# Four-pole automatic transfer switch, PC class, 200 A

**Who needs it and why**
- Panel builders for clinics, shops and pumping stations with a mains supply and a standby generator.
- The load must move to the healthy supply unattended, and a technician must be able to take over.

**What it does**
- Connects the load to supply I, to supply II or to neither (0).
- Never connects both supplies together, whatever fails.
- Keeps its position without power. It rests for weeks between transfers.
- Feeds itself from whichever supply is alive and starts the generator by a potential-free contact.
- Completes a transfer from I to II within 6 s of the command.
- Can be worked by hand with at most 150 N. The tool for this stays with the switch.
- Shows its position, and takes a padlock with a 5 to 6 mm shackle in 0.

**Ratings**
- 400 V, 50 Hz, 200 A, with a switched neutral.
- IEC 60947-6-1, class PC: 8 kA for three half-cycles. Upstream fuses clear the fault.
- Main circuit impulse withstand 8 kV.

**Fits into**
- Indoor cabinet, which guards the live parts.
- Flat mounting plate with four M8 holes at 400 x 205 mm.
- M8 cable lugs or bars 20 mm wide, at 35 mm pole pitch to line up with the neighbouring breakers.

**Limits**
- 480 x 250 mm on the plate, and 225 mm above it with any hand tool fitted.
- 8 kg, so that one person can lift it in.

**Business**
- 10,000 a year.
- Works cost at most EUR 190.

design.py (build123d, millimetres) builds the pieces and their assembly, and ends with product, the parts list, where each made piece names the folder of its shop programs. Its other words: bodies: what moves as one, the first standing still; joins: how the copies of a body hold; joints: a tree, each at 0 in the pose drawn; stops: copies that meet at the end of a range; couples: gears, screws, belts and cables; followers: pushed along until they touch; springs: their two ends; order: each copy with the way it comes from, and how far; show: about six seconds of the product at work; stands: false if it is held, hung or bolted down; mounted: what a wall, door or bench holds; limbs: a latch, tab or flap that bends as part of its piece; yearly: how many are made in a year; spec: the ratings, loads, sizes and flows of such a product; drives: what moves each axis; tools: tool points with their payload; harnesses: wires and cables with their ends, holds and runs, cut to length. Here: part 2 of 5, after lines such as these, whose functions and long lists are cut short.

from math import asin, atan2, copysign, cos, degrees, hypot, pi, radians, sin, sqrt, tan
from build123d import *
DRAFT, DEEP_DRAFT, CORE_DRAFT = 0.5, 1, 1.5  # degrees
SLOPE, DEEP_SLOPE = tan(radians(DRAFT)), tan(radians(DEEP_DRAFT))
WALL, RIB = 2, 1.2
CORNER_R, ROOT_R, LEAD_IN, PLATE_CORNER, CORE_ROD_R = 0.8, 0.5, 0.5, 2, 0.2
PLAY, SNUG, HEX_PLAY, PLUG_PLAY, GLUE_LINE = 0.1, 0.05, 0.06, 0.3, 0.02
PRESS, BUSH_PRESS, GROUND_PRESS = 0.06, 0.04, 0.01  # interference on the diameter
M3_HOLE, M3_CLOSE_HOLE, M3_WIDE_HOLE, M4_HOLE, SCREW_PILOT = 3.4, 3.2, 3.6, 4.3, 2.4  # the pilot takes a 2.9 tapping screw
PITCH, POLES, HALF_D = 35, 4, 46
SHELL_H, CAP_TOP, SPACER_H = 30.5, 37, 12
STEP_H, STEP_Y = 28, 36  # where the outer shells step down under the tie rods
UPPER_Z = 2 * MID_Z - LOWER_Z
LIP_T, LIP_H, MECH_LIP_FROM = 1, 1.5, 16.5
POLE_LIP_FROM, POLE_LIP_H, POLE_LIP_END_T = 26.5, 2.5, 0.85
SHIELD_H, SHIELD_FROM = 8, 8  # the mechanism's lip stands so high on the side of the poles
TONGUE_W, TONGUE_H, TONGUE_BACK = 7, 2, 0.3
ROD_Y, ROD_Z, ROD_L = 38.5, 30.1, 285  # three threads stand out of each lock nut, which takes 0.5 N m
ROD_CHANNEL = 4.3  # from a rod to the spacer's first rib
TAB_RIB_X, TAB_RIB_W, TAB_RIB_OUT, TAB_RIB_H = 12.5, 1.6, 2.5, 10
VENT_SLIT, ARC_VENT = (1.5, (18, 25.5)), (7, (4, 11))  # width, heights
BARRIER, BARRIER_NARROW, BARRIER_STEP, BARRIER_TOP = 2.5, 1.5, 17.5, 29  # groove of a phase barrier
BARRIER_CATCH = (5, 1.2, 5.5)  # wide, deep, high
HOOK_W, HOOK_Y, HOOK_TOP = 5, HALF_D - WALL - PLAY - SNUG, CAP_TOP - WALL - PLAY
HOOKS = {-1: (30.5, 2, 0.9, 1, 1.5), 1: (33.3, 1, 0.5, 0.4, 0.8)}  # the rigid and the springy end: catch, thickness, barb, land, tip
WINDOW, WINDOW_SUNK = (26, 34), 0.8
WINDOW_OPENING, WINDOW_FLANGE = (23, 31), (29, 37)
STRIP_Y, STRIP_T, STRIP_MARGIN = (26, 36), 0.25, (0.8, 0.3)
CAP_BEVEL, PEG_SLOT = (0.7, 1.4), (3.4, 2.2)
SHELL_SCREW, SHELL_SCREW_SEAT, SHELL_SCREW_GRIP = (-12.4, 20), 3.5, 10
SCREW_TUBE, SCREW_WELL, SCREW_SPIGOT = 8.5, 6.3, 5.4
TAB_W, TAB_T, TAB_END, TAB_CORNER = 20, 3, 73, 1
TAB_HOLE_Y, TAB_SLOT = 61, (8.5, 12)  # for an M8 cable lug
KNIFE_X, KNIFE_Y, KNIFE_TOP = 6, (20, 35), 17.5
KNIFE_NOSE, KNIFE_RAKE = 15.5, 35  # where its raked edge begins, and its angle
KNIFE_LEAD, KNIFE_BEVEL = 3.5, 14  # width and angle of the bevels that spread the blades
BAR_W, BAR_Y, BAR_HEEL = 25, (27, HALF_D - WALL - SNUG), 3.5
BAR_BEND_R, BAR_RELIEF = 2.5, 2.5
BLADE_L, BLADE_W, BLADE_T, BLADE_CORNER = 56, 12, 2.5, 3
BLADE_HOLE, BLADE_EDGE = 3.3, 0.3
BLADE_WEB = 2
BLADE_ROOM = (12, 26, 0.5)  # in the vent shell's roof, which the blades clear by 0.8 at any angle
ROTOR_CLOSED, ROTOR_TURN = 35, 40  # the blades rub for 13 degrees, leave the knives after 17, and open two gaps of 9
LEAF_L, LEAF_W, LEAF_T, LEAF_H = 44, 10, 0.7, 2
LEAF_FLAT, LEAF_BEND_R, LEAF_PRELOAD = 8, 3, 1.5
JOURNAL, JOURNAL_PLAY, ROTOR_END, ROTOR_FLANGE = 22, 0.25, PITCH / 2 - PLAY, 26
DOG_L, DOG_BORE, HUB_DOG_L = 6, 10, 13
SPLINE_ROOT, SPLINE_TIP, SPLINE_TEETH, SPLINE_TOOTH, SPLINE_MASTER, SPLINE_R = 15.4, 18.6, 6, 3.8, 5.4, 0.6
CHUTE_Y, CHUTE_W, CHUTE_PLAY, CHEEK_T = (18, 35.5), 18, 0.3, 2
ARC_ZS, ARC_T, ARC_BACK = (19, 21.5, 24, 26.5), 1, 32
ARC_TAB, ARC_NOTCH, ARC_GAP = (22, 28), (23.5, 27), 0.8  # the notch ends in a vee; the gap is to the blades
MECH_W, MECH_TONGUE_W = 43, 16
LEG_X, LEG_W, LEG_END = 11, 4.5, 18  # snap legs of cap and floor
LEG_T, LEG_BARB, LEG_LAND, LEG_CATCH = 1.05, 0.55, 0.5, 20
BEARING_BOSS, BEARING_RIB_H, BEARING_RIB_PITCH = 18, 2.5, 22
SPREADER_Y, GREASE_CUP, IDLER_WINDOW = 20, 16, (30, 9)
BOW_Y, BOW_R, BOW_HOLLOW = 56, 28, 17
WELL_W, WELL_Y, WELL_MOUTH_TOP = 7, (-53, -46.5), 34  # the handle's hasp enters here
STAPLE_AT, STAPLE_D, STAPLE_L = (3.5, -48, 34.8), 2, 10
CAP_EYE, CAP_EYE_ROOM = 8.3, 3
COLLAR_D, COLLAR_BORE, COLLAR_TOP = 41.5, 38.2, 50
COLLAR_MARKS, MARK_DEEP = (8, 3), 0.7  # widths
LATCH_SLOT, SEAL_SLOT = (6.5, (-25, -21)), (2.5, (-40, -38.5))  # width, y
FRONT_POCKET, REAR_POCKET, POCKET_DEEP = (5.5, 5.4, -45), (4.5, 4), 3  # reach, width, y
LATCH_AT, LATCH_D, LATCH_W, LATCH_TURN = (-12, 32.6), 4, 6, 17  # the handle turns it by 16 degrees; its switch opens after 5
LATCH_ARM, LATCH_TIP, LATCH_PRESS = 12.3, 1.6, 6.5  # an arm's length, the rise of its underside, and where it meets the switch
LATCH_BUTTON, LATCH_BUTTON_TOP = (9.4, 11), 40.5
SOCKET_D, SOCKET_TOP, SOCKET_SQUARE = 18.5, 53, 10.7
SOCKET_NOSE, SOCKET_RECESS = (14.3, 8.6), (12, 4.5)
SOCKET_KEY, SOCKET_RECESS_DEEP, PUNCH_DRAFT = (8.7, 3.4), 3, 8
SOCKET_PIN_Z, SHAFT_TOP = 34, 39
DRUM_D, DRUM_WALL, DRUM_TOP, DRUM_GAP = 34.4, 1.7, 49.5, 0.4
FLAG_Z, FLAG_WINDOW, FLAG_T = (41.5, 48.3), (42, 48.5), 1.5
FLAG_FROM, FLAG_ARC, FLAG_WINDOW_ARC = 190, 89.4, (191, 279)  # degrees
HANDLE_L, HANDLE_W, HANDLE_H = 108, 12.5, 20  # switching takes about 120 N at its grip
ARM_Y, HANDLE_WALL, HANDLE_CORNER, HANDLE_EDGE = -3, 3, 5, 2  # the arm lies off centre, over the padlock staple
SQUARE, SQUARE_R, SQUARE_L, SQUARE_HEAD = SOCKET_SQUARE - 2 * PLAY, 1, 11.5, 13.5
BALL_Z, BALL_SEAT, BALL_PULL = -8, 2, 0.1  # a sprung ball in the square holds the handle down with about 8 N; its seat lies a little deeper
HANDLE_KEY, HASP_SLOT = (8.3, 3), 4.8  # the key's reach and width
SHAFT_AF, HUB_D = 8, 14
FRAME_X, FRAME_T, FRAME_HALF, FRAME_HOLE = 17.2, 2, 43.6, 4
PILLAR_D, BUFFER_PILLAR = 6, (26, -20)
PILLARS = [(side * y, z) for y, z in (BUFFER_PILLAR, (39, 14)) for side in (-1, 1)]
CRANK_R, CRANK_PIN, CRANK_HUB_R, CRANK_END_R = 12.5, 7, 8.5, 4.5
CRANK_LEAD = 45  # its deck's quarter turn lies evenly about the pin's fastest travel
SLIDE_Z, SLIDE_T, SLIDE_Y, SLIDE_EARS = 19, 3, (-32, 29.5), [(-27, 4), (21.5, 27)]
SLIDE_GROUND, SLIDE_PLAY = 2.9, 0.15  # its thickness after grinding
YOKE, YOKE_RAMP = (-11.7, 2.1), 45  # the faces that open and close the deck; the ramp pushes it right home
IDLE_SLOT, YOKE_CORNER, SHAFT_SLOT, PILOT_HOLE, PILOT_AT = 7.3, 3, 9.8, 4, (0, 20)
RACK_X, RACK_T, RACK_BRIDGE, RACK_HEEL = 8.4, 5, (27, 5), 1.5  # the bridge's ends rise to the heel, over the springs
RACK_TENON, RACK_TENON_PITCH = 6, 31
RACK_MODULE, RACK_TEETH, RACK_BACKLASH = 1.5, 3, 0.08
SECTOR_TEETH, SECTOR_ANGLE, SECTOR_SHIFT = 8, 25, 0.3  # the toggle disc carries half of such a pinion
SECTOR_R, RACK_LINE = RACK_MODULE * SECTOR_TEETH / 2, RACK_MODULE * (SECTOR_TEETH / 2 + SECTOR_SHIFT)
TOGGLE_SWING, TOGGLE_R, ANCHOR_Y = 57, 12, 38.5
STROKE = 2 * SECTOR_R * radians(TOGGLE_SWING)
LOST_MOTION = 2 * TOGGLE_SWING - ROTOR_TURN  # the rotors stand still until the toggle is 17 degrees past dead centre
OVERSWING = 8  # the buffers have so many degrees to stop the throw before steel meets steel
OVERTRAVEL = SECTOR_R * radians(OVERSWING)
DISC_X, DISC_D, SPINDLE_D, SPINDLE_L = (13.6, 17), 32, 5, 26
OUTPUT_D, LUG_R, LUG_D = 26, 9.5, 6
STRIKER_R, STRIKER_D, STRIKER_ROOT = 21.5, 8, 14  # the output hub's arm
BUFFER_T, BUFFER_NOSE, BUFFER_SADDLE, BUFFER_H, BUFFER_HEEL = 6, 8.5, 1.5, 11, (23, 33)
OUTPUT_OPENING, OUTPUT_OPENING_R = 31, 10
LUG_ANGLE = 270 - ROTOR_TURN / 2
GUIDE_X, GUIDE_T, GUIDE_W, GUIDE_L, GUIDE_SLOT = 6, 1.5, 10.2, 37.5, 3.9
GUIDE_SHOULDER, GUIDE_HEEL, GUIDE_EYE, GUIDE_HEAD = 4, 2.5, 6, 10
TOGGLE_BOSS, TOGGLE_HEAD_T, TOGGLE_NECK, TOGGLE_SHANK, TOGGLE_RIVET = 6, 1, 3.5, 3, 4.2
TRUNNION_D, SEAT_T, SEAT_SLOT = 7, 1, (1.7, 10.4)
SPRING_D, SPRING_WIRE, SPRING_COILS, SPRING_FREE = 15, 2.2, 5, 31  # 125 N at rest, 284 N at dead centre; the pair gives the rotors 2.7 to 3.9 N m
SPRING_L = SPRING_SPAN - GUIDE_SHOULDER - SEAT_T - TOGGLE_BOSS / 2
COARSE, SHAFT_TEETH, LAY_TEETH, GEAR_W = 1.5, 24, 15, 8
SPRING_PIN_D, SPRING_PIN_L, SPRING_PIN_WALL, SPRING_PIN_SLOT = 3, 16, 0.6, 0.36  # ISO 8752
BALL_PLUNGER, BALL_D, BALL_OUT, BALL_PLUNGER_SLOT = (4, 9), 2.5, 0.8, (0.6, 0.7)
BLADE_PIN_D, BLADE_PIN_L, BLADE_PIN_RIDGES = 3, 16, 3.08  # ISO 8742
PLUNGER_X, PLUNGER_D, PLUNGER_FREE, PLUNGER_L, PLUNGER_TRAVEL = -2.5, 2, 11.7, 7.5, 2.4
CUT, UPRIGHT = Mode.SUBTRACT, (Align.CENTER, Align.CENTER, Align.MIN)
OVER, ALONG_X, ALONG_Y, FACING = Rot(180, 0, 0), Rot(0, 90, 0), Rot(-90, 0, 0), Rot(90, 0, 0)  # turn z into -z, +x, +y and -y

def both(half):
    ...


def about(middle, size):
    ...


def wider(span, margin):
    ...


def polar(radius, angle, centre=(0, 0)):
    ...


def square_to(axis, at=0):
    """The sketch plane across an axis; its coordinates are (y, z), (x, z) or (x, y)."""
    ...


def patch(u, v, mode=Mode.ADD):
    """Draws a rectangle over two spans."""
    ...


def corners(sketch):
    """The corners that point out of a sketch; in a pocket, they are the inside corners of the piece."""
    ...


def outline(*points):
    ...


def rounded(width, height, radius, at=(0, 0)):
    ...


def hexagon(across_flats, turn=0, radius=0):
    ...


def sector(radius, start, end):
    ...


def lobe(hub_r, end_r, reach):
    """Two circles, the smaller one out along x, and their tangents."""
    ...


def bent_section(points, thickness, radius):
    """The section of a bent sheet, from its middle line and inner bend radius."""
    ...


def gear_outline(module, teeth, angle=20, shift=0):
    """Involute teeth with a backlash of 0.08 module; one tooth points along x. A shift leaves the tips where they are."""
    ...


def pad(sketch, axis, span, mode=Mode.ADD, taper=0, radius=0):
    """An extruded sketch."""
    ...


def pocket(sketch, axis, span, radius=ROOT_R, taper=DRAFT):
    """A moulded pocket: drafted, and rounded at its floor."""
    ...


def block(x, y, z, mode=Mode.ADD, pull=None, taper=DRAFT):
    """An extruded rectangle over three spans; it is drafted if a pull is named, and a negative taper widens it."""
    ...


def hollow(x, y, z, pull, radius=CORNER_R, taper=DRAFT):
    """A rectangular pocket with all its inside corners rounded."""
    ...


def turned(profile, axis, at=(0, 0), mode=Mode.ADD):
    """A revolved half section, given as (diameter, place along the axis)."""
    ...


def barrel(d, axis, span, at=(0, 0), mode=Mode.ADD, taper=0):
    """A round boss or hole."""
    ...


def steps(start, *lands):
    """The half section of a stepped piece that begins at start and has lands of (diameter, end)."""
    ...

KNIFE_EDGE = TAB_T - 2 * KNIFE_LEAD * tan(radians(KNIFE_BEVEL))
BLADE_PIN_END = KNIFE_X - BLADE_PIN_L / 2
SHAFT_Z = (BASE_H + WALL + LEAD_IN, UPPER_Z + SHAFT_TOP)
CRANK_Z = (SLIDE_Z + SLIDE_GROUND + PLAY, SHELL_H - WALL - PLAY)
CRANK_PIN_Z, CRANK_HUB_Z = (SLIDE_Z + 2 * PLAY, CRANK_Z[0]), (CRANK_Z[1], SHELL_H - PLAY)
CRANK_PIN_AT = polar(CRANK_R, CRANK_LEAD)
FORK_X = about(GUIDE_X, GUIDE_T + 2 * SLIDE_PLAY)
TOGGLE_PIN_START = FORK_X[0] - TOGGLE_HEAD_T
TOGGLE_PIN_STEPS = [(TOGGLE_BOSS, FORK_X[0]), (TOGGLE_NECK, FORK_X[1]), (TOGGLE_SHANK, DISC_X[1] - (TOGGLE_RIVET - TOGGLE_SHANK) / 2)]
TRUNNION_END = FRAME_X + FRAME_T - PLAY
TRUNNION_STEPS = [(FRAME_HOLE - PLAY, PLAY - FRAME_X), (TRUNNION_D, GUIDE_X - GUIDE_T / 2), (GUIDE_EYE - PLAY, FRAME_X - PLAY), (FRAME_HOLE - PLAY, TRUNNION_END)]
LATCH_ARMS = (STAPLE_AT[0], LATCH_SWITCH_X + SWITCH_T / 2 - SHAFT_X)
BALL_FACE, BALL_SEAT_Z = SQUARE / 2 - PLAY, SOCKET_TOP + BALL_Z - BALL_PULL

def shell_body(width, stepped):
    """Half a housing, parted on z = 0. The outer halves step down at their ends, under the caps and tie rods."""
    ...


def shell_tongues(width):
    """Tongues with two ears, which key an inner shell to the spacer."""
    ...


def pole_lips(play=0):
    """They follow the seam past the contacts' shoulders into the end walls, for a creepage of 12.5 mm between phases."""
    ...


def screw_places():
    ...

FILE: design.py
def pole_chamber():
    """The room in a pole at the parting: ribs hold the chutes and seat the fixed contacts, and two tubes take the screws."""
    left, right = about(KNIFE_X, CHUTE_W + 2 * CHUTE_PLAY)
    near, far = wider(CHUTE_Y, CHUTE_PLAY)
    with BuildSketch(mode=Mode.PRIVATE) as chamber:
        patch(both(PITCH / 2 - WALL), (0, HALF_D - BARRIER - WALL))
        patch(both(PITCH / 2 - BARRIER - WALL + CHUTE_PLAY), (0, HALF_D - WALL))
        patch((left - RIB, left), (near, far), CUT)
        patch((SHELL_SCREW[0], left + RIB), (near - RIB, near), CUT)
        patch((right - CHUTE_PLAY - RIB, PITCH / 2), (near - RIB, near), CUT)
        for span in ((left - RIB, left + RIB), (KNIFE_X, PITCH / 2)):
            patch(span, (far, far + WALL), CUT)
        patch(about((BAR_HEEL - BAR_W) / 2, WALL), (SHELL_SCREW[1], BAR_Y[0] + WALL), CUT)
        with Locations(SHELL_SCREW):
            Circle(SCREW_TUBE / 2, mode=CUT)
        mirror(about=Plane.XZ)
        fillet(corners(chamber), CORNER_R)
    return chamber.sketch


def pole_shell(stepped, screw_floor, screw_hole):
    """What both shells of a pole share."""
    with BuildPart(mode=Mode.PRIVATE) as chamber:
        pad(pole_chamber(), "z", (0, SHELL_H - WALL), taper=DRAFT, radius=ROOT_R)
        if stepped:
            with PolarLocations(0, 2):
                block(both(PITCH), (STEP_Y - WALL - SHELL_H * SLOPE, HALF_D), (SHELL_H, STEP_H - WALL), CUT, "z")
    with BuildPart(mode=Mode.PRIVATE) as tab_rib:
        block(both(TAB_RIB_W / 2), (HALF_D - WALL / 2, HALF_D + TAB_RIB_OUT), (0, TAB_RIB_H), pull="z")
        fillet(tab_rib.edges().filter_by(Axis.Y).group_by(Axis.Z)[-1], ROOT_R)
    with BuildSketch(mode=Mode.PRIVATE) as contact_seat:
        Polygon(*bar_outline(), align=None)
        offset(amount=SNUG, kind=Kind.INTERSECTION)
        mirror(about=Plane.XZ)
    shell_body(PITCH, stepped)
    add(chamber.part, mode=CUT)
    with PolarLocations(0, 2):
        with GridLocations(2 * TAB_RIB_X, 0, 2, 1):
            add(tab_rib.part)
    pad(contact_seat.sketch, "z", (0, TAB_T / 2), CUT)
    with screw_places():
        barrel(SCREW_WELL, "z", (SHELL_H, screw_floor), mode=CUT, taper=DRAFT)
        barrel(screw_hole, "z", (0, screw_floor), mode=CUT, taper=DRAFT)
    barrel(JOURNAL + JOURNAL_PLAY, "x", both(PITCH / 2), mode=CUT)


def barrier_groove(width, depth, z):
    """A rebate on each upright edge; two poles side by side form the groove for a phase barrier."""
    with GridLocations(PITCH, 2 * HALF_D, 2, 2):
        block(both(width), both(depth), z, CUT, "z", -DRAFT)


def barrier_seat(top):
    width, depth, height = BARRIER_CATCH
    barrier_groove(BARRIER, BARRIER, (0, top))
    barrier_groove(width, depth, (top - height, top))


def cap_hook(catch, thickness, barb, land, tip):
    """The section of a hook that stands on a shell's step at +y."""
    back = HOOK_Y - thickness
    with BuildSketch(mode=Mode.PRIVATE) as hook:
        Polygon((back, STEP_H), (HOOK_Y, STEP_H), (HOOK_Y, catch), (HOOK_Y + barb, catch), (HOOK_Y + barb, catch + land),
                (back + PLAY + tip, HOOK_TOP), (back + PLAY, HOOK_TOP), align=None)
        patch(wider((back, HOOK_Y), RIB), (STEP_H - RIB, STEP_H))
        fillet(hook.vertices().sort_by_distance((back, STEP_H))[0], ROOT_R)
    return hook.sketch


def make_window_shell():
    with BuildPart() as shell:
        pole_shell(True, SHELL_SCREW_GRIP, SCREW_PILOT)
        pad(pole_lips(PLAY), "z", (0, POLE_LIP_H + PLAY), CUT, DRAFT)
        with screw_places():
            barrel(SCREW_SPIGOT + PLAY, "z", (0, LIP_H + PLAY), mode=CUT)
        barrier_seat(STEP_H)
        with BuildSketch(Plane.XY.offset(SHELL_H)):
            RectangleRounded(*WINDOW_OPENING, CORNER_R)
        extrude(amount=-WALL - ROOT_R, mode=CUT)
        with PolarLocations(0, 2):
            block(both(VENT_SLIT[0] / 2), (HALF_D - 2 * WALL, HALF_D), VENT_SLIT[1], CUT)
        for end, sizes in HOOKS.items():
            with Locations(Rot(0, 0, 180 * (end < 0))):
                pad(cap_hook(*sizes), "x", both(HOOK_W / 2))
    return shell.part


def make_vent_shell():
    with BuildPart() as shell:
        pole_shell(False, SHELL_SCREW_SEAT, M3_CLOSE_HOLE)
        pad(pole_lips(), "z", (0, -POLE_LIP_H), taper=DRAFT)
        with BuildSketch(), screw_places():  # spigots align the shells, and shield the screws from the contacts
            Circle(SCREW_SPIGOT / 2)
            Circle(M3_CLOSE_HOLE / 2, mode=CUT)
        extrude(amount=-LIP_H)
        barrier_seat(BARRIER_STEP)
        barrier_groove(BARRIER_NARROW, BARRIER, (BARRIER_STEP, BARRIER_TOP))
        with PolarLocations(0, 2):
            block(both(ARC_VENT[0] / 2), (HALF_D - 2 * WALL, HALF_D), ARC_VENT[1], CUT)
        pad(rounded(*BLADE_ROOM[:2], WALL, (KNIFE_X, 0)), "z", (SHELL_H - WALL, SHELL_H - WALL + BLADE_ROOM[2]), CUT, 45)
        shell_tongues(TONGUE_W)
    return shell.part


def cap_tray(width):
    """The dark tray over an outer shell, with notches for the tie rods."""
    half = width / 2
    block(both(half), both(HALF_D), (STEP_H, CAP_TOP), pull="z")
    hollow(both(half - WALL), both(HALF_D - WALL), (STEP_H, CAP_TOP - WALL), "z")
    block(both(half), both(ROD_Y), (STEP_H, SHELL_H), CUT)
    with PolarLocations(0, 2):
        hollow(both(width), about(ROD_Y, M4_HOLE), (STEP_H, ROD_Z + M4_HOLE / 2), "z", WALL)
        pad(outline((half - CAP_BEVEL[0], CAP_TOP), (half, CAP_TOP - CAP_BEVEL[1]), (half, CAP_TOP)), "y", both(HALF_D), CUT)


def strip_seats(width):
    with PolarLocations(0, 2):
        block(both(width / 2), STRIP_Y, (CAP_TOP - STRIP_T - PLAY, CAP_TOP), CUT)


def make_pole_cap():
    with BuildPart() as cap:
        cap_tray(PITCH)
        strip_seats(PITCH)
        with BuildSketch(Plane.XY.offset(CAP_TOP)):
            RectangleRounded(*WINDOW, CORNER_R)
        extrude(amount=-WALL, mode=CUT)
        chamfer(cap.edges(Select.LAST).group_by(Axis.Z)[0], LEAD_IN)
        for end, top in ((-1, CAP_TOP), (1, CAP_TOP - WALL)):  # catches: the cap is hung on the rigid hook and swung down onto the springy one
            block(both(HOOK_W / 2 + 3 * PLAY), (end * (HALF_D - WALL - CORNER_R - PLAY), end * HALF_D), (HOOKS[end][0] - SNUG, top), CUT)
    return cap.part


def make_window():
    ledge, top = CAP_TOP - WALL, CAP_TOP - WINDOW_SUNK
    with BuildPart() as window:
        with BuildSketch(Plane.XY.offset(SHELL_H)):
            RectangleRounded(*WINDOW_FLANGE, WALL)
        extrude(amount=ledge - SHELL_H, taper=DEEP_DRAFT)
        with BuildSketch(Plane.XY.offset(ledge)):
            RectangleRounded(*[size - 2 * PLAY for size in WINDOW], CORNER_R)
        extrude(amount=top - ledge)
        fillet(window.edges(Select.LAST).group_by(Axis.Z)[0], ROOT_R)
        hollow(both(WINDOW_OPENING[0] / 2), both(WINDOW_OPENING[1] / 2), (SHELL_H, top - WALL), "z")
    return window.part


def marking_strip(width):
    with BuildPart() as strip:
        with BuildSketch():
            patch(both(width / 2 - STRIP_MARGIN[0]), wider(STRIP_Y, -STRIP_MARGIN[1]))
        extrude(amount=STRIP_T)
    return strip.part


def make_pole_strip():
    return marking_strip(PITCH)


def make_mechanism_strip():
    return marking_strip(MECH_W)


def spacer_frame(width, tongue, cells):
    """The dark frame between the decks: cells on both sides of a web, open channels for the tie rods, and seats for the shells' tongues."""
    top, inside, rib = SPACER_H / 2, both(width / 2 - WALL + PLAY), ROD_Y - ROD_CHANNEL
    pitch = (2 * rib - RIB) / cells
    with BuildSketch(mode=Mode.PRIVATE) as channels:
        with PolarLocations(0, 2):
            patch(inside, (rib, HALF_D - WALL))
        fillet(channels.vertices(), CORNER_R)
    block(both(width / 2), both(HALF_D), (0, top), pull="z")
    pad(channels.sketch, "z", (top, 0), CUT, DRAFT)
    with GridLocations(0, pitch, 1, cells):
        hollow(inside, both((pitch - RIB) / 2), (top, WALL / 2), "z", ROOT_R)
    with PolarLocations(0, 2):
        block(both(tongue / 2 + PLAY), (ROD_Y, HALF_D), (top - TONGUE_H - PLAY, top), CUT)
    mirror(about=Plane.XY)
    with GridLocations(0, 2 * ROD_Y, 1, 2):
        barrel(M4_HOLE, "x", both(width / 2), mode=CUT)


def make_pole_spacer():
    with BuildPart() as spacer:
        spacer_frame(PITCH, TONGUE_W, 2)
        with BuildSketch(*[square_to("y", y) for y in both(HALF_D)]), Locations((0, SPACER_H / 2 - TONGUE_H)):  # for the peg of a terminal shroud
            SlotOverall(*PEG_SLOT, rotation=90)
        extrude(amount=2 * WALL, both=True, mode=CUT)
    return spacer.part


def bar_outline():
    """The flat part of a fixed contact. Both its shoulders lie between the shell's end wall and a rib, 22 apart, so that a spanner on the tab cannot turn it."""
    (heel, shoulder), half, bend, relief = BAR_Y, BAR_W / 2, KNIFE_X - TAB_T / 2 - BAR_BEND_R, KNIFE_Y[1] + BAR_RELIEF
    return [(-half, heel), (BAR_HEEL - half, heel), (BAR_HEEL - half + heel - KNIFE_Y[0], KNIFE_Y[0]), (bend, KNIFE_Y[0]), (bend, relief), (half, relief), (half, shoulder),
            (TAB_W / 2, shoulder), (TAB_W / 2, TAB_END), (-TAB_W / 2, TAB_END), (-TAB_W / 2, shoulder), (-half, shoulder)]


def tab_outline():
    with BuildSketch(mode=Mode.PRIVATE) as flat:
        Polygon(*bar_outline(), align=None)
        fillet(flat.vertices().group_by(Axis.Y)[-1], TAB_CORNER)
        with Locations((0, TAB_HOLE_Y)):
            SlotOverall(TAB_SLOT[1], TAB_SLOT[0], rotation=90, mode=CUT)
    return flat.sketch


def knife_outline():
    root, (near, far) = TAB_T / 2 + BAR_BEND_R, KNIFE_Y
    return [(near, root), (far, root), (far, KNIFE_TOP), (near + (KNIFE_TOP - KNIFE_NOSE) / tan(radians(KNIFE_RAKE)), KNIFE_TOP), (near, KNIFE_NOSE)]


def make_fixed_contact():
    """One copper stamping: the tab lies flat, and the side of its inner end is bent up into the knife."""
    with BuildPart() as contact:
        extrude(tab_outline(), TAB_T / 2, both=True)
        with BuildSketch(square_to("y", KNIFE_Y[1])), Locations((KNIFE_X - TAB_T / 2 - BAR_BEND_R, TAB_T / 2 + BAR_BEND_R)):
            add(sector(BAR_BEND_R + TAB_T, -90, 0))
            Circle(BAR_BEND_R, mode=CUT)
        extrude(amount=KNIFE_Y[1] - KNIFE_Y[0])
        with BuildSketch(Plane.YZ.offset(KNIFE_X)):
            Polygon(*knife_outline(), align=None)
        extrude(amount=TAB_T / 2, both=True)
        with BuildSketch(Plane(Pos(KNIFE_X, KNIFE_Y[0], KNIFE_NOSE) * Rot(KNIFE_RAKE, 0, 0) * FACING)):  # bevels along the raked edge
            Polygon((KNIFE_EDGE / 2, 0), (TAB_T / 2, -KNIFE_LEAD), (TAB_T / 2, 0), align=None)
            mirror(about=Plane.YZ)
        extrude(amount=KNIFE_Y[1] - KNIFE_Y[0], both=True, mode=CUT)
    return contact.part


def spline(play=0):
    """Two wide teeth let a rotor go on only with its blades in line with the others."""
    with BuildSketch(mode=Mode.PRIVATE) as section:
        with PolarLocations(0, SPLINE_TEETH // 2, 0, 180):
            Rectangle(JOURNAL, SPLINE_TOOTH + play)
        Rectangle(JOURNAL, SPLINE_MASTER + play)
        Circle((SPLINE_TIP + play) / 2, mode=Mode.INTERSECT)
        Circle((SPLINE_ROOT + play) / 2)
        fillet(section.vertices(), SPLINE_R)
    return section.face()


def make_rotor():
    """Its two windows hold the blades along y; the splined dog drives the next pole's socket."""
    flange = PITCH / 2 - WALL - 3 * PLAY
    window = about(KNIFE_X, TAB_T + 2 * (BLADE_T + LEAF_H))
    flare = 2 * HUB_DOG_L * SLOPE
    lands = steps(-ROTOR_END, (JOURNAL, -flange), (ROTOR_FLANGE, WALL - flange), (JOURNAL, flange - WALL), (ROTOR_FLANGE, flange), (JOURNAL, ROTOR_END))
    with BuildSketch() as windows:
        patch(window, both(BLADE_W / 2 + SNUG))
        fillet(windows.vertices(), CORNER_R)
        patch(about(KNIFE_X, BLADE_WEB), both(BLADE_W), CUT)
    with BuildPart() as rotor:
        with BuildSketch(Plane.XZ) as section:
            Polygon((-ROTOR_END, 0), *[(x, d / 2) for d, x in lands], (ROTOR_END, 0), align=None)
            fillet([corner for corner in section.vertices() if abs(corner.X) < flange - PLAY and corner.Y < ROTOR_FLANGE / 2], ROOT_R - PLAY)
        revolve(axis=Axis.X)
        pad(spline(flare), "x", (ROTOR_END, ROTOR_END + DOG_L), taper=DRAFT, radius=CORE_ROD_R)
        pocket(spline(flare + HEX_PLAY), "x", (-ROTOR_END, BLADE_PIN_END - WALL), CORE_ROD_R)
        shoulders = [rotor.faces().filter_by(Axis.X).sort_by_distance((x, JOURNAL / 2, 0))[0] for x in both(ROTOR_END)]
        fillet([edge for face in shoulders for edge in face.inner_wires()[0].edges()], ROOT_R)  # the dog's root and the socket's mouth
        for y in both(JOURNAL):
            pad(windows.sketch, "y", (0, y), CUT, -DRAFT)
        barrel(DOG_BORE, "x", (ROTOR_END + DOG_L, window[1] + RIB), mode=CUT, taper=DRAFT)
        barrel(BLADE_PIN_D, "x", (BLADE_PIN_END, ROTOR_END), mode=CUT)
    return rotor.part


def make_contact_blade():
    """Its edges are tumbled round, and its tips run in contact grease."""
    with BuildPart() as blade:
        with BuildSketch(Plane.YZ):
            RectangleRounded(BLADE_L, BLADE_W, BLADE_CORNER)
            Circle(BLADE_HOLE / 2, mode=CUT)
        extrude(amount=BLADE_T / 2, both=True)
        fillet([edge for face in blade.faces().filter_by(Axis.X) for edge in face.outer_wire().edges()], BLADE_EDGE)
    return blade.part


def make_contact_leaf():
    """Bowed leaf: its back bears in the rotor, its tips on x = 0 press the blade. Free, it stands higher by its preload."""
    tip, back = LEAF_T / 2, LEAF_H - LEAF_T / 2
    bow = [(tip, -LEAF_L / 2), (back, -LEAF_FLAT / 2), (back, LEAF_FLAT / 2), (tip, LEAF_L / 2)]
    with BuildPart() as leaf:
        extrude(bent_section(bow, LEAF_T, LEAF_BEND_R), LEAF_W / 2, both=True)
        with Locations(Plane.YZ):
            Hole(BLADE_HOLE / 2)
    return leaf.part


def make_arc_plate():
    notch = TAB_T / 2 + BLADE_T + ARC_GAP
    with BuildPart() as plate:
        with BuildSketch():
            patch(both(CHUTE_W / 2 - CHEEK_T), (CHUTE_Y[0], ARC_BACK))
            patch(both(CHUTE_W / 2), wider(ARC_TAB, BUSH_PRESS / 2))
            Polygon((0, ARC_NOTCH[1]), (-notch, ARC_NOTCH[0]), (-notch, CHUTE_Y[0]), (notch, CHUTE_Y[0]), (notch, ARC_NOTCH[0]), align=None, mode=CUT)
        extrude(amount=ARC_T / 2, both=True)
    return plate.part


def make_arc_cheek():
    """It has play over the fixed contact, so that the shells close on the contact and not on the chute."""
    with BuildPart() as cheek:
        with BuildSketch(Plane.YZ) as side:
            patch(CHUTE_Y, (TAB_T / 2 + CHUTE_PLAY, STEP_H - WALL - PLAY))
            patch((CHUTE_Y[0], ARC_BACK), (ARC_ZS[0], SHELL_H - WALL))
            fillet(side.vertices(), CORNER_R)
        extrude(amount=CHEEK_T / 2, both=True)
        chamfer(cheek.edges().filter_by(Axis.X, reverse=True), LEAD_IN)
        with BuildSketch(Plane.YZ):
            for z in ARC_ZS:
                patch(ARC_TAB, about(z, ARC_T))
        extrude(amount=CHEEK_T / 2, both=True, mode=CUT)
    return cheek.part


# Mechanism. Where a piece takes a stock, that much is left on the sizes that are ground or reamed.

def mechanism_shell(stepped):
    """The inside corners along its sides stay sharp: the frame plates sit in them."""
    with BuildPart(mode=Mode.PRIVATE) as room:
        for reach, top in [(HALF_D, STEP_H), (STEP_Y, SHELL_H)] if stepped else [(HALF_D, SHELL_H)]:
            block(both(MECH_W / 2 - WALL), both(reach - WALL), (0, top - WALL), pull="z")
        fillet(room.edges().filter_by(Axis.X).filter_by_position(Axis.Z, WALL, SHELL_H), CORNER_R)
    with BuildSketch(mode=Mode.PRIVATE) as opening:
        Trapezoid(OUTPUT_OPENING, (OUTPUT_D if stepped else 2 * STRIKER_R + STRIKER_D) / 2 + 2 * LEAD_IN, 90 - DRAFT, align=(Align.CENTER, Align.MIN))
        fillet(opening.vertices().group_by(Axis.Y)[-1], OUTPUT_OPENING_R)
    shell_body(MECH_W, stepped)
    add(room.part, mode=CUT)
    pad(opening.sketch, "x", (FRAME_X, MECH_W / 2), CUT)


def mechanism_lips(play=0, start=-MECH_W):
    """They run round both ends of the seam. The mechanism has reinforced insulation in place of an earth: their high part lengthens the path from the first pole's contacts to 15 mm."""
    inside = (MECH_W - 2 * WALL, 2 * (HALF_D - WALL))
    with BuildSketch(mode=Mode.PRIVATE) as lips:
        RectangleRounded(*[size + 2 * (LIP_T + play) for size in inside], LIP_T)
        Rectangle(*[size - 4 * play for size in inside], mode=CUT)
        patch((-MECH_W, 0 if play else MECH_W), both(MECH_LIP_FROM - play), CUT)  # the rebate runs on into the hub's opening
        patch((start - play, MECH_W), both(HALF_D), Mode.INTERSECT)
    return lips.sketch


def make_outer_mechanism_shell():
    seat = both(LEG_W / 2 + PLAY)
    with BuildPart() as shell:
        mechanism_shell(True)
        pad(mechanism_lips(PLAY), "z", (0, LIP_H + PLAY), CUT)
        pad(mechanism_lips(PLAY, SHIELD_FROM), "z", (0, SHIELD_H + PLAY), CUT, DRAFT)
        Hole(HUB_D / 2 + PLAY)  # bearing of the crank
        with GridLocations(MECH_W, 0, 2, 1):  # room for the cap's eyes
            block(both(CAP_EYE_ROOM), about(-ROD_Y, CAP_EYE + 2 * PLUG_PLAY), (STEP_H - CAP_EYE_ROOM, SHELL_H), CUT, "z", -DRAFT)
        with PolarLocations(0, 2):
            block(both(FRAME_X - 2 * PLAY), about(SPREADER_Y, RIB), (SHELL_H - WALL, CRANK_Z[0] + WALL / 2), pull="z")  # spreads the frame plates
            with GridLocations(2 * LEG_X, 0, 2, 1):
                block(seat, (HALF_D - LEG_T - SNUG, HALF_D), (LEG_END - 2 * PLAY, STEP_H), CUT)
                block(seat, (HALF_D - 2 * WALL, HALF_D), (LEG_END - 2 * PLAY, LEG_CATCH + SNUG), CUT)
    return shell.part


def make_inner_mechanism_shell():
    roof, thrust = SHELL_H - WALL, SHELL_H + (SPACER_H - GEAR_W) / 2 - PLAY
    with BuildPart() as shell:
        mechanism_shell(False)
        pad(mechanism_lips(), "z", (-LIP_H, 0))
        pad(mechanism_lips(0, SHIELD_FROM), "z", (-LIP_H, -SHIELD_H), taper=DRAFT)
        with BuildSketch(Plane.XY.offset(roof)):  # ribs of the bearing
            Rectangle(RIB, 2 * HALF_D - WALL)
            with GridLocations(0, BEARING_RIB_PITCH, 1, 3):
                Rectangle(2 * FRAME_X - 4 * PLAY, RIB)
            Circle(BEARING_BOSS / 2)
            Circle(BEARING_BOSS / 2 - RIB, mode=CUT)
        extrude(amount=-BEARING_RIB_H)
        with Locations((FRAME_X - BUFFER_T - PLUG_PLAY, 0)), GridLocations(0, 2 * BUFFER_PILLAR[0], 1, 2):  # keep the buffers against the frame plate
            block((-RIB, 0), both(BUFFER_H / 2), (roof, -BUFFER_PILLAR[1] + PILLAR_D / 2 + PLUG_PLAY), pull="z")
        barrel(BEARING_BOSS, "z", (SHELL_H, thrust))
        fillet(shell.edges(Select.LAST).group_by(Axis.Z)[0], ROOT_R)
        Hole(HUB_D / 2 + PLAY)  # bearing of the shaft gear
        shell_tongues(MECH_TONGUE_W)
    return shell.part


def make_mechanism_spacer():
    with BuildPart() as spacer:
        spacer_frame(MECH_W, MECH_TONGUE_W, 1)
        for z in both(SPACER_H / 2):
            barrel(COARSE * (SHAFT_TEETH + 2) + RIB, "z", (z, 0), mode=CUT, taper=DRAFT)
        block((-MECH_W / 2, 0), *[both(size / 2) for size in IDLER_WINDOW], CUT)  # the idler reaches in here
    return spacer.part


def snap_legs():
    back = HALF_D - LEG_T
    with BuildPart(mode=Mode.PRIVATE) as leg:
        block(both(LEG_W / 2), (back - WALL, HALF_D), (STEP_H, LEG_END), pull="z")
        with BuildSketch(Plane.YZ):
            Polygon((back, STEP_H), (back, LEG_CATCH), (back - LEG_BARB, LEG_CATCH), (back - LEG_BARB, LEG_CATCH - LEG_LAND), (back, LEG_END),
                    (HALF_D + WALL, LEG_END), (HALF_D + WALL, STEP_H), align=None)
        extrude(amount=LEG_W, both=True, mode=Mode.INTERSECT)
    with PolarLocations(0, 2), GridLocations(2 * LEG_X, 0, 2, 1):
        add(leg.part)


def make_mechanism_floor():
    with BuildPart() as floor:
        cap_tray(MECH_W)
        snap_legs()
        barrel(GREASE_CUP + 2 * RIB, "z", (CAP_TOP - WALL, SHELL_H + PLAY), taper=DRAFT)  # keeps the grease at the shaft's end
        barrel(GREASE_CUP, "z", (SHELL_H, CAP_TOP - WALL), mode=CUT, taper=DRAFT)
        fillet(floor.edges().filter_by(lambda edge: edge.is_closed and edge.length > GREASE_CUP).group_by(Axis.Z)[-1], ROOT_R)
    return floor.part


def well_mouth():
    """The hasp's toe passes through it, under the staple."""
    hollow(about(STAPLE_AT[0], WELL_W - LEAD_IN), (-BOW_Y - WALL, sum(WELL_Y) / 2), (STEP_H, WELL_MOUTH_TOP), "z", ROOT_R)


def cap_bow():
    """The bow at the cap's front, cored on both sides of the padlock staple."""
    centre, seat, roof = (0, BOW_R - BOW_Y), about(STAPLE_AT[0], STAPLE_L + 2 * RIB), CAP_TOP - WALL
    with BuildPart(mode=Mode.PRIVATE) as cores:
        for span in zip(both(BOW_HOLLOW), seat):
            block(span, (-BOW_Y, -HALF_D), (STEP_H, roof), pull="z")
        with GridLocations(MECH_W, 0, 2, 1):
            block(both(FRONT_POCKET[0] + RIB), (-BOW_Y, -HALF_D), (CAP_TOP - POCKET_DEEP - RIB, roof), CUT)
        barrel(2 * (BOW_R - WALL), "z", (STEP_H, roof), centre, Mode.INTERSECT, DRAFT)
    with BuildPart(mode=Mode.PRIVATE) as bow:
        barrel(2 * BOW_R, "z", (STEP_H, CAP_TOP), centre, taper=DRAFT)
        block(both(MECH_W / 2 - CAP_BEVEL[0] - PLAY), wider((-BOW_Y, -HALF_D), WALL / 2), (STEP_H, CAP_TOP), Mode.INTERSECT, "z")
        add(cores.part, mode=CUT)
        well_mouth()
    return bow.part


def padlock_staple():
    return Pos(*STAPLE_AT) * ALONG_X * Pos(0, 0, -STAPLE_L / 2) * dowel(STAPLE_D, (0, STAPLE_L))


def make_mechanism_cap():
    half, roof, floor, staple = MECH_W / 2, CAP_TOP - WALL, CAP_TOP - POCKET_DEEP, padlock_staple()
    (x, _, z), (reach, width, pocket_y) = STAPLE_AT, FRONT_POCKET
    with BuildSketch() as latch_bearing, Locations(LATCH_AT):
        Circle(LATCH_D / 2 + PLAY)
        patch(both(LATCH_D / 2 + PLAY), (-LATCH_D, 0))
    with BuildPart() as cap:
        cap_tray(MECH_W)
        add(cap_bow())
        strip_seats(MECH_W)
        snap_legs()
        with BuildSketch(*[Plane.YZ.offset(side) for side in both(half - WALL / 2)]), Locations((-ROD_Y, ROD_Z)):
            Circle(CAP_EYE / 2)
            patch(both(CAP_EYE / 2), (0, CAP_EYE / 2))
            Circle(M4_HOLE / 2, mode=CUT)
        extrude(amount=WALL / 2 - PLAY, both=True)

        # The padlock staple is moulded in across its well.
        for end in (CAP_TOP, STEP_H):
            block(about(x, WELL_W), WELL_Y, (z, end), CUT, "z", -DRAFT)
        add(staple, mode=CUT)
        block(about(x, HASP_SLOT), (WELL_Y[1] - 2 * PLAY, CORNER_R + WALL + PLAY - HALF_D), (STEP_H, roof), CUT, "z")  # the hasp's tip reaches in under the roof
        pad(latch_bearing.sketch, "x", both(half), CUT)

        # The collar's window shows the position flag, and its rim is marked.
        barrel(COLLAR_D, "z", (CAP_TOP, COLLAR_TOP), taper=DEEP_DRAFT)
        barrel(COLLAR_BORE, "z", (roof - CORNER_R - PLAY, FLAG_WINDOW[1]), mode=CUT, taper=DEEP_DRAFT)
        barrel(DRUM_D + 2 * DRUM_GAP, "z", (CAP_TOP, COLLAR_TOP), mode=CUT)
        pad(sector(COLLAR_D, *FLAG_WINDOW_ARC), "z", FLAG_WINDOW, CUT)
        with BuildSketch(Plane.XY.offset(COLLAR_TOP)):
            Rectangle(COLLAR_MARKS[0], COLLAR_BORE)
            patch((0, COLLAR_D / 2), both(COLLAR_MARKS[1] / 2))
        extrude(amount=-MARK_DEEP, mode=CUT)

        with BuildSketch(Plane.XY.offset(CAP_TOP)):  # for the handle latch, and for a sealing wire
            for slot, span in (LATCH_SLOT, SEAL_SLOT):
                patch(about(x, slot), span)
        extrude(amount=-WALL, mode=CUT)

        # A pocket in each corner, with its floor
        with BuildSketch(Plane.XY.offset(roof)):
            with GridLocations(MECH_W, 2 * HALF_D, 2, 2):
                Rectangle(2 * (reach + RIB), 2 * (REAR_POCKET[1] + RIB))
            Rectangle(MECH_W - WALL, 2 * HALF_D - WALL, mode=Mode.INTERSECT)
        extrude(amount=floor - RIB - roof)
        with BuildSketch(Plane.XY.offset(floor)):
            with Locations((-half, pocket_y), (half, pocket_y)):
                SlotOverall(2 * reach, width)
            with Locations((-half, HALF_D), (half, HALF_D)):
                RectangleRounded(*[2 * size for size in REAR_POCKET], ROOT_R)
        extrude(amount=POCKET_DEEP, mode=CUT)
    return cap.part

def make_handle_latch():
    """The handle's skirt presses its button in every position, also when padlocked; its second arm then opens the handle switch, which keeps the motor off."""
    roof, top, (rear, front) = CAP_TOP - WALL - LATCH_AT[1], LATCH_BUTTON_TOP - LATCH_AT[1], LATCH_BUTTON
    arms = [outline((0, 0), (0, LATCH_D / 2 - PLAY), (-LATCH_D, roof), (-reach, roof), (-reach, rise), (-LATCH_D / 2, 0)) for reach, rise in ((LATCH_ARM, LATCH_TIP), (LATCH_PRESS + PLUNGER_D, 0))]
    with BuildPart() as button:
        pad(outline((-rear, roof), (-rear - PLAY, top), (-front, top), (-LATCH_ARM, roof)), "x", about(LATCH_ARMS[0], LATCH_W))
        block(about(LATCH_ARMS[0], LATCH_W), both(2 * LATCH_ARM), (roof, top), Mode.INTERSECT, "z")
        fillet(button.edges().filter_by(Axis.X).group_by(Axis.Z)[-1], ROOT_R)
    with BuildPart() as latch:
        barrel(LATCH_D, "x", (LATCH_ARMS[1] - LATCH_W / 2, MECH_W / 2 - LEAD_IN))
        for arm, x in zip(arms, LATCH_ARMS):
            pad(arm, "x", about(x, LATCH_W))
        add(button.part)
    return latch.part


def drum_radius(z):
    return DRUM_D / 2 + (FLAG_Z[0] - z) * DEEP_SLOPE


def keyway(reach, width):
    """Draws a slot from the shaft toward -x."""
    with Locations((-reach / 2, 0)):
        SlotOverall(reach, width)


def keyed_square(side, reach, width):
    """Its key lets the handle on one way round."""
    with BuildSketch(mode=Mode.PRIVATE) as section:
        RectangleRounded(side, side, SQUARE_R)
        keyway(reach, width)
        fillet(section.vertices().sort_by_distance((-side / 2, 0))[:2], ROOT_R)
    return section.face()


def handle_socket_compact():
    """The square has no draft, so that the handle's torque does not lift it out."""
    with BuildSketch() as hub:
        Circle(SOCKET_D / 2)
        keyway(*SOCKET_NOSE)
        fillet([corner for corner in hub.vertices() if corner.X < 0 and Vector(corner).length < SOCKET_D / 2 + SNUG], CORNER_R)
    with BuildPart() as socket:
        barrel(SOCKET_D, "z", (SHELL_H + PLAY, SHAFT_TOP))
        pad(hub.sketch, "z", (SHAFT_TOP, SOCKET_TOP))
        pad(keyed_square(SOCKET_SQUARE, *SOCKET_KEY), "z", (SOCKET_TOP, SHAFT_TOP + WALL), CUT)
        pad(hexagon(SHAFT_AF + HEX_PLAY), "z", (SHELL_H, SHAFT_TOP + PLAY), CUT)
    return socket.part


def socket_recess():
    """The top punch presses it into the nose; it leads the handle's key in."""
    with BuildSketch() as slot:
        keyway(*SOCKET_RECESS)
    with BuildPart() as recess:
        pad(slot.sketch, "z", (SOCKET_TOP, SOCKET_TOP - SOCKET_RECESS_DEEP), taper=PUNCH_DRAFT)
    return recess.part


def make_handle_socket():
    """Takes the square of the emergency handle; its nose points to the closed deck's mark."""
    compact, recess = handle_socket_compact(), socket_recess()
    with BuildPart() as socket:
        add(compact)
        add(recess, mode=CUT)
        with Locations(Plane.XZ), Locations((0, SOCKET_PIN_Z)):
            Hole(SPRING_PIN_D / 2)
        barrel(BALL_SEAT, "y", (0, SOCKET_D), (0, BALL_SEAT_Z), CUT)
    return socket.part


def make_flag_drum():
    """Carries the flags. Its floor lies under the socket's nose, to which two ribs key it."""
    inner, bore, floor = DRUM_D / 2 - DRUM_WALL, SOCKET_D / 2 + SNUG, SHAFT_TOP - GLUE_LINE
    with BuildPart() as drum:
        with BuildSketch(Plane.XZ) as section:
            Polygon((bore, CAP_TOP), *[(drum_radius(z), z) for z in (CAP_TOP, DRUM_TOP)], (inner + DRUM_GAP, DRUM_TOP), (inner, floor), (bore, floor), align=None)
            fillet(section.vertices().sort_by_distance((inner, floor))[0], ROOT_R)
        revolve(axis=Axis.Z)
        with GridLocations(0, SOCKET_NOSE[1] + RIB + 2 * PLAY, 1, 2):
            block((-inner, -SOCKET_D / 2), both(RIB / 2), (floor, floor + WALL), pull="z")
    return drum.part


def make_flag():
    with BuildPart() as flag:
        with BuildSketch(Plane.XZ.rotated((0, 0, (90 - FLAG_ARC) / 2))):
            Polygon(*[(drum_radius(z) + FLAG_T, z) for z in FLAG_Z], *[(drum_radius(z) + GLUE_LINE, z) for z in reversed(FLAG_Z)], align=None)
        revolve(axis=Axis.Z, revolution_arc=FLAG_ARC)
    return flag.part


def make_main_shaft():
    with BuildPart() as shaft:
        pad(hexagon(SHAFT_AF), "z", SHAFT_Z)
        with Locations(Plane.XZ), Locations((0, UPPER_Z + SOCKET_PIN_Z)):
            Hole(SPRING_PIN_D / 2)
    return shaft.part


def make_shaft_gear():
    with BuildPart() as gear:
        extrude(gear_outline(COARSE, SHAFT_TEETH), GEAR_W / 2, both=True)
        barrel(HUB_D, "z", both(GEAR_W))
        extrude(hexagon(SHAFT_AF + HEX_PLAY, radius=CORE_ROD_R), GEAR_W, both=True, mode=CUT)
    return gear.part


def make_crank(stock=0):
    with BuildPart() as crank:
        pad(lobe(CRANK_HUB_R, CRANK_END_R, CRANK_R).rotate(Axis.Z, CRANK_LEAD), "z", CRANK_Z)
        barrel(HUB_D, "z", CRANK_HUB_Z)
        barrel(CRANK_PIN + stock, "z", CRANK_PIN_Z, CRANK_PIN_AT)
        extrude(hexagon(SHAFT_AF + HEX_PLAY, radius=CORE_ROD_R), SHELL_H, mode=CUT)
    return crank.part


def rack_tenons():
    return [about(y, RACK_TENON) for y in about(-STROKE / 2, RACK_TENON_PITCH)]


def make_slide():
    """Drawn open. The yoke's play lets the springs run ahead of the crank pin from dead centre on; should they fail, the pin itself drives the blades clear
    before the shaft reaches 0, and a welded pole stops the shaft 20 degrees short of it. Beyond 0 the pin idles in the arc, which locks the deck open."""
    home = polar(IDLE_SLOT / 2, 90 + YOKE_RAMP, (CRANK_PIN_AT[0], CRANK_PIN_AT[1] - STROKE))
    rise, side = tan(radians(YOKE_RAMP)), CRANK_R + IDLE_SLOT / 2 + PLAY
    knee = (home[0] + (YOKE[1] - home[1]) / rise, YOKE[1])
    with BuildSketch() as window:
        Polygon((0, YOKE[0]), (side, YOKE[0]), (side, YOKE[1]), knee, (0, home[1] - home[0] * rise), align=None)
        fillet(window.vertices().filter_by_position(Axis.X, PLAY, FRAME_X), YOKE_CORNER)
        SlotArc(Edge.make_circle(CRANK_R, start_angle=180 + CRANK_LEAD, end_angle=280 + CRANK_LEAD), IDLE_SLOT)
        with Locations((0, -STROKE / 2)):
            SlotCenterToCenter(STROKE + 2 * OVERTRAVEL, SHAFT_SLOT, rotation=90)
        fillet(window.vertices().sort_by_distance(home)[0], ROOT_R)
        fillet(window.vertices().sort_by_distance((CRANK_PIN_AT[0], YOKE[0]))[0], YOKE_CORNER)
    with BuildPart() as slide:
        with BuildSketch(Plane.XY.offset(SLIDE_Z)) as blank:
            patch(both(FRAME_X - SLIDE_PLAY), SLIDE_Y)
            fillet(blank.vertices(), PLATE_CORNER)
            for ears in SLIDE_EARS:
                patch(both(FRAME_X + FRAME_T - PLAY), ears)
            add(window.sketch, mode=CUT)
            with Locations(*[(RACK_X + RACK_T / 2, sum(tenon) / 2) for tenon in rack_tenons()]):
                RectangleRounded(RACK_T + PLAY, RACK_TENON + 2 * CORNER_R, ROOT_R, mode=CUT)
            with Locations(PILOT_AT):
                Circle(PILOT_HOLE / 2, mode=CUT)
        extrude(amount=SLIDE_GROUND)
    return slide.part


def rack_blank():
    (bridge, height), ends = RACK_BRIDGE, about(-STROKE / 2, RACK_TENON_PITCH + RACK_TENON)
    with BuildPart() as rack:
        with BuildSketch(Plane.YZ.offset(RACK_X)) as blank:
            Polygon(*[(y, SLIDE_Z - height) for y in about(-STROKE / 2, bridge)], *[(y, SLIDE_Z - RACK_HEEL) for y in reversed(ends)], align=None)
            patch(ends, (SLIDE_Z - RACK_HEEL, SLIDE_Z))
            patch(about(-STROKE / 2, RACK_TEETH * pi * RACK_MODULE), (RACK_LINE - RACK_MODULE, SLIDE_Z))
            for tenon in rack_tenons():
                patch(tenon, (SLIDE_Z, SLIDE_Z + SLIDE_GROUND))
            fillet(blank.vertices().filter_by_position(Axis.Y, 0, SLIDE_Z + PLAY), CORNER_R)
        extrude(amount=RACK_T)
    return rack.part


def make_rack():
    """Welded under the slide by its tenons; it turns the toggle disc on the same arm all the way."""
    blank, pitch, flank = rack_blank(), pi * RACK_MODULE, tan(radians(SECTOR_ANGLE))
    with BuildPart() as rack:
        add(blank)
        with BuildSketch(Plane.YZ.offset(RACK_X)), Locations((-STROKE / 2, RACK_LINE - RACK_MODULE)), GridLocations(pitch, 0, RACK_TEETH + 1, 1):
            Trapezoid(pitch / 2 + 2 * RACK_MODULE * flank + RACK_BACKLASH, 2.25 * RACK_MODULE, 90 - SECTOR_ANGLE, align=(Align.CENTER, Align.MIN))
        extrude(amount=RACK_T, mode=CUT)
    return rack.part


def toggle_disc_compact(stock=0):
    with BuildSketch() as teeth:
        add(gear_outline(RACK_MODULE, SECTOR_TEETH, SECTOR_ANGLE, SECTOR_SHIFT), rotation=180 / SECTOR_TEETH)
        patch(both(TOGGLE_R), (-TOGGLE_R, 0), CUT)
        Circle(RACK_LINE - 1.25 * RACK_MODULE)
    with BuildPart() as disc:
        with BuildSketch(Plane.YZ.offset(DISC_X[0])):
            Circle(DISC_D / 2)
            SlotArc(Edge.make_circle(LUG_R, start_angle=270 - LOST_MOTION / 2, end_angle=270 + LOST_MOTION / 2), LUG_D + PLAY, mode=CUT)
        extrude(amount=DISC_X[1] - DISC_X[0])
        pad(teeth.sketch, "x", (FORK_X[1], DISC_X[0]))
        barrel(SPINDLE_D - GROUND_PRESS - stock, "x", (FORK_X[1], DISC_X[1]), mode=CUT)
        with GridLocations(0, 2 * TOGGLE_R, 1, 2):
            barrel(TOGGLE_BOSS, "x", (FORK_X[1], DISC_X[0]))
            barrel(TOGGLE_SHANK - stock, "x", (FORK_X[1], DISC_X[1]), mode=CUT)
    return disc.part


def make_toggle_disc():
    """Drawn at dead centre. Its spindle runs in the whole length of the output hub. The arc slot takes the hub along after its lost motion."""
    compact = toggle_disc_compact()
    with BuildPart() as disc:
        add(compact)
        with Locations(Plane.YZ.offset(DISC_X[1])), GridLocations(2 * TOGGLE_R, 0, 2, 1):
            CounterSinkHole(TOGGLE_SHANK / 2, TOGGLE_RIVET / 2, TOGGLE_SHANK, 90)
    return disc.part


def make_toggle_pin():
    """Its soft tail is riveted into the disc's countersink."""
    with BuildPart() as pin:
        turned([*steps(TOGGLE_PIN_START, *TOGGLE_PIN_STEPS), (TOGGLE_RIVET, DISC_X[1])], "x")
    return pin.part


def striker_arm(turn=0, play=0):
    return lobe(STRIKER_ROOT / 2 + play, STRIKER_D / 2 + play, STRIKER_R).rotate(Axis.Z, LUG_ANGLE + turn)


def make_output_hub(stock=0):
    """Drawn closed. It runs in the frame plate and drives the first rotor; the striker on its arm ends each throw in a buffer."""
    journal = (FRAME_X, MECH_W / 2 - PLAY)
    with BuildPart() as hub:
        with BuildSketch(Plane.YZ.offset(FRAME_X)) as flange:
            Circle(OUTPUT_D / 2 - PLAY)
            add(striker_arm())
            fillet(flange.vertices().sort_by_distance(polar(OUTPUT_D / 2, LUG_ANGLE))[:2], CORNER_R)
        extrude(amount=journal[1] - journal[0])
        barrel(STRIKER_D, "x", (FRAME_X - BUFFER_T, FRAME_X), polar(STRIKER_R, LUG_ANGLE))
        barrel(LUG_D, "x", (DISC_X[0] + 2 * PLAY, FRAME_X), polar(LUG_R, LUG_ANGLE))
        pad(spline().rotate(Axis.Z, ROTOR_CLOSED), "x", (journal[1], journal[1] + HUB_DOG_L))
        with Locations(Plane.YZ):
            Hole((SPINDLE_D + SNUG - stock) / 2)
    return hub.part


def make_buffer():
    """Threaded on a pillar, with its heel on the shell's roof. The striker rests in its saddle, and squeezes it by 2.5 at the end of a throw."""
    striker, (_, z), (front, back) = polar(STRIKER_R, LUG_ANGLE + ROTOR_TURN), BUFFER_PILLAR, BUFFER_HEEL
    nose, (low, high) = striker[0] + STRIKER_D / 2 - BUFFER_SADDLE, about(z, BUFFER_H)
    with BuildPart() as buffer:
        with BuildSketch(Plane.YZ) as side:
            Polygon((nose, z - BUFFER_NOSE / 2), (front, low), (front, WALL - SHELL_H), (back, WALL - SHELL_H), (back, high), (front, high), (nose, z + BUFFER_NOSE / 2), align=None)
            fillet(side.vertices(), ROOT_R)
            for at, d in ((striker, STRIKER_D), (BUFFER_PILLAR, PILLAR_D)):
                with Locations(at):
                    Circle(d / 2, mode=CUT)
        extrude(amount=BUFFER_T / 2, both=True)
    return buffer.part


def make_spring_guide():
    """Carries a toggle spring between its shoulders and the seat; the toggle pin runs in its fork, which points to -y."""
    with BuildPart() as guide:
        with BuildSketch(Plane.YZ) as blank:
            patch((-GUIDE_SHOULDER, GUIDE_HEEL), both(SPRING_D / 2))
            patch((-GUIDE_L, 0), both(GUIDE_W / 2))
            fillet(corners(blank), CORNER_R)
            add(sector(GUIDE_HEAD / 2, -90, 90))
            Circle(GUIDE_EYE / 2, mode=CUT)
            with Locations((-GUIDE_L, 0)):
                SlotCenterToCenter(2 * (GUIDE_L - ANCHOR_Y + TOGGLE_R + LEAD_IN), GUIDE_SLOT, mode=CUT)
        extrude(amount=GUIDE_T / 2, both=True)
    return guide.part


def make_spring_seat():
    """Slides on the guide, and bears on the toggle pin's head and the disc's boss."""
    with BuildPart() as seat:
        with BuildSketch():
            Circle(SPRING_D / 2)
            Rectangle(*SEAT_SLOT, mode=CUT)
        extrude(amount=SEAT_T)
    return seat.part


def make_trunnion():
    """Rocks between the frame plates; the spring guide is welded to its shoulder."""
    with BuildPart() as trunnion:
        turned(steps(-TRUNNION_END, *TRUNNION_STEPS), "x")
    return trunnion.part


def tube(outside, bore, length):
    with BuildPart() as ring:
        with BuildSketch():
            Circle(outside / 2)
            Circle(bore / 2, mode=CUT)
        extrude(amount=length)
    return ring.part


def make_toggle_spring():
    return tube(SPRING_D, SPRING_D - 2 * SPRING_WIRE, SPRING_L)  # the coil's envelope


def make_frame_plate():
    swing = wider((0, ROTOR_TURN), OVERSWING)
    with BuildSketch() as opening:
        Circle(OUTPUT_D / 2)
        add(sector(STRIKER_R + STRIKER_D / 2 + PLUG_PLAY, *[LUG_ANGLE + turn for turn in swing]))
        add([striker_arm(turn, PLUG_PLAY) for turn in swing])
    with BuildPart() as plate:
        with BuildSketch(Plane.YZ) as blank:
            patch(both(FRAME_HALF), (WALL - SHELL_H, STEP_H - WALL))
            fillet(blank.vertices(), PLATE_CORNER)
            add(opening.sketch, mode=CUT)
            for front, rear in SLIDE_EARS:
                patch(wider((front, rear + STROKE), OVERTRAVEL), wider((SLIDE_Z, SLIDE_Z + SLIDE_GROUND), SLIDE_PLAY / 2), CUT)
            with Locations(*PILLARS, *[(y, 0) for y in both(ANCHOR_Y)]):
                Circle(FRAME_HOLE / 2, mode=CUT)
        extrude(amount=FRAME_T)
    return plate.part


def make_pillar():
    tenon, end = FRAME_HOLE + PRESS, FRAME_X + FRAME_T
    with BuildPart() as pillar:
        turned(steps(-end, (tenon, -FRAME_X), (PILLAR_D, FRAME_X), (tenon, end)), "x")
    return pillar.part


# Emergency handle

def handle_spigot_compact():
    """Its key runs to the tip, so that the handle does not enter the socket at all unless it points as the switch stands."""
    with BuildPart() as spigot:
        pad(rounded(SQUARE_HEAD, SQUARE_HEAD, SQUARE_R + WALL), "z", (HANDLE_WALL, HANDLE_H - HANDLE_WALL))
        pad(keyed_square(SQUARE, *HANDLE_KEY), "z", (2 * HANDLE_WALL, -SQUARE_L))
    return spigot.part


def make_handle_spigot():
    compact = handle_spigot_compact()
    with BuildPart() as spigot:
        add(compact)
        chamfer(spigot.edges().group_by(Axis.Z)[0], LEAD_IN)
        with Locations(Plane.XZ), Locations((0, BALL_Z)):  # tapped for the ball plunger, which is set in thread locker
            Hole(BALL_PLUNGER[0] / 2)
    return spigot.part
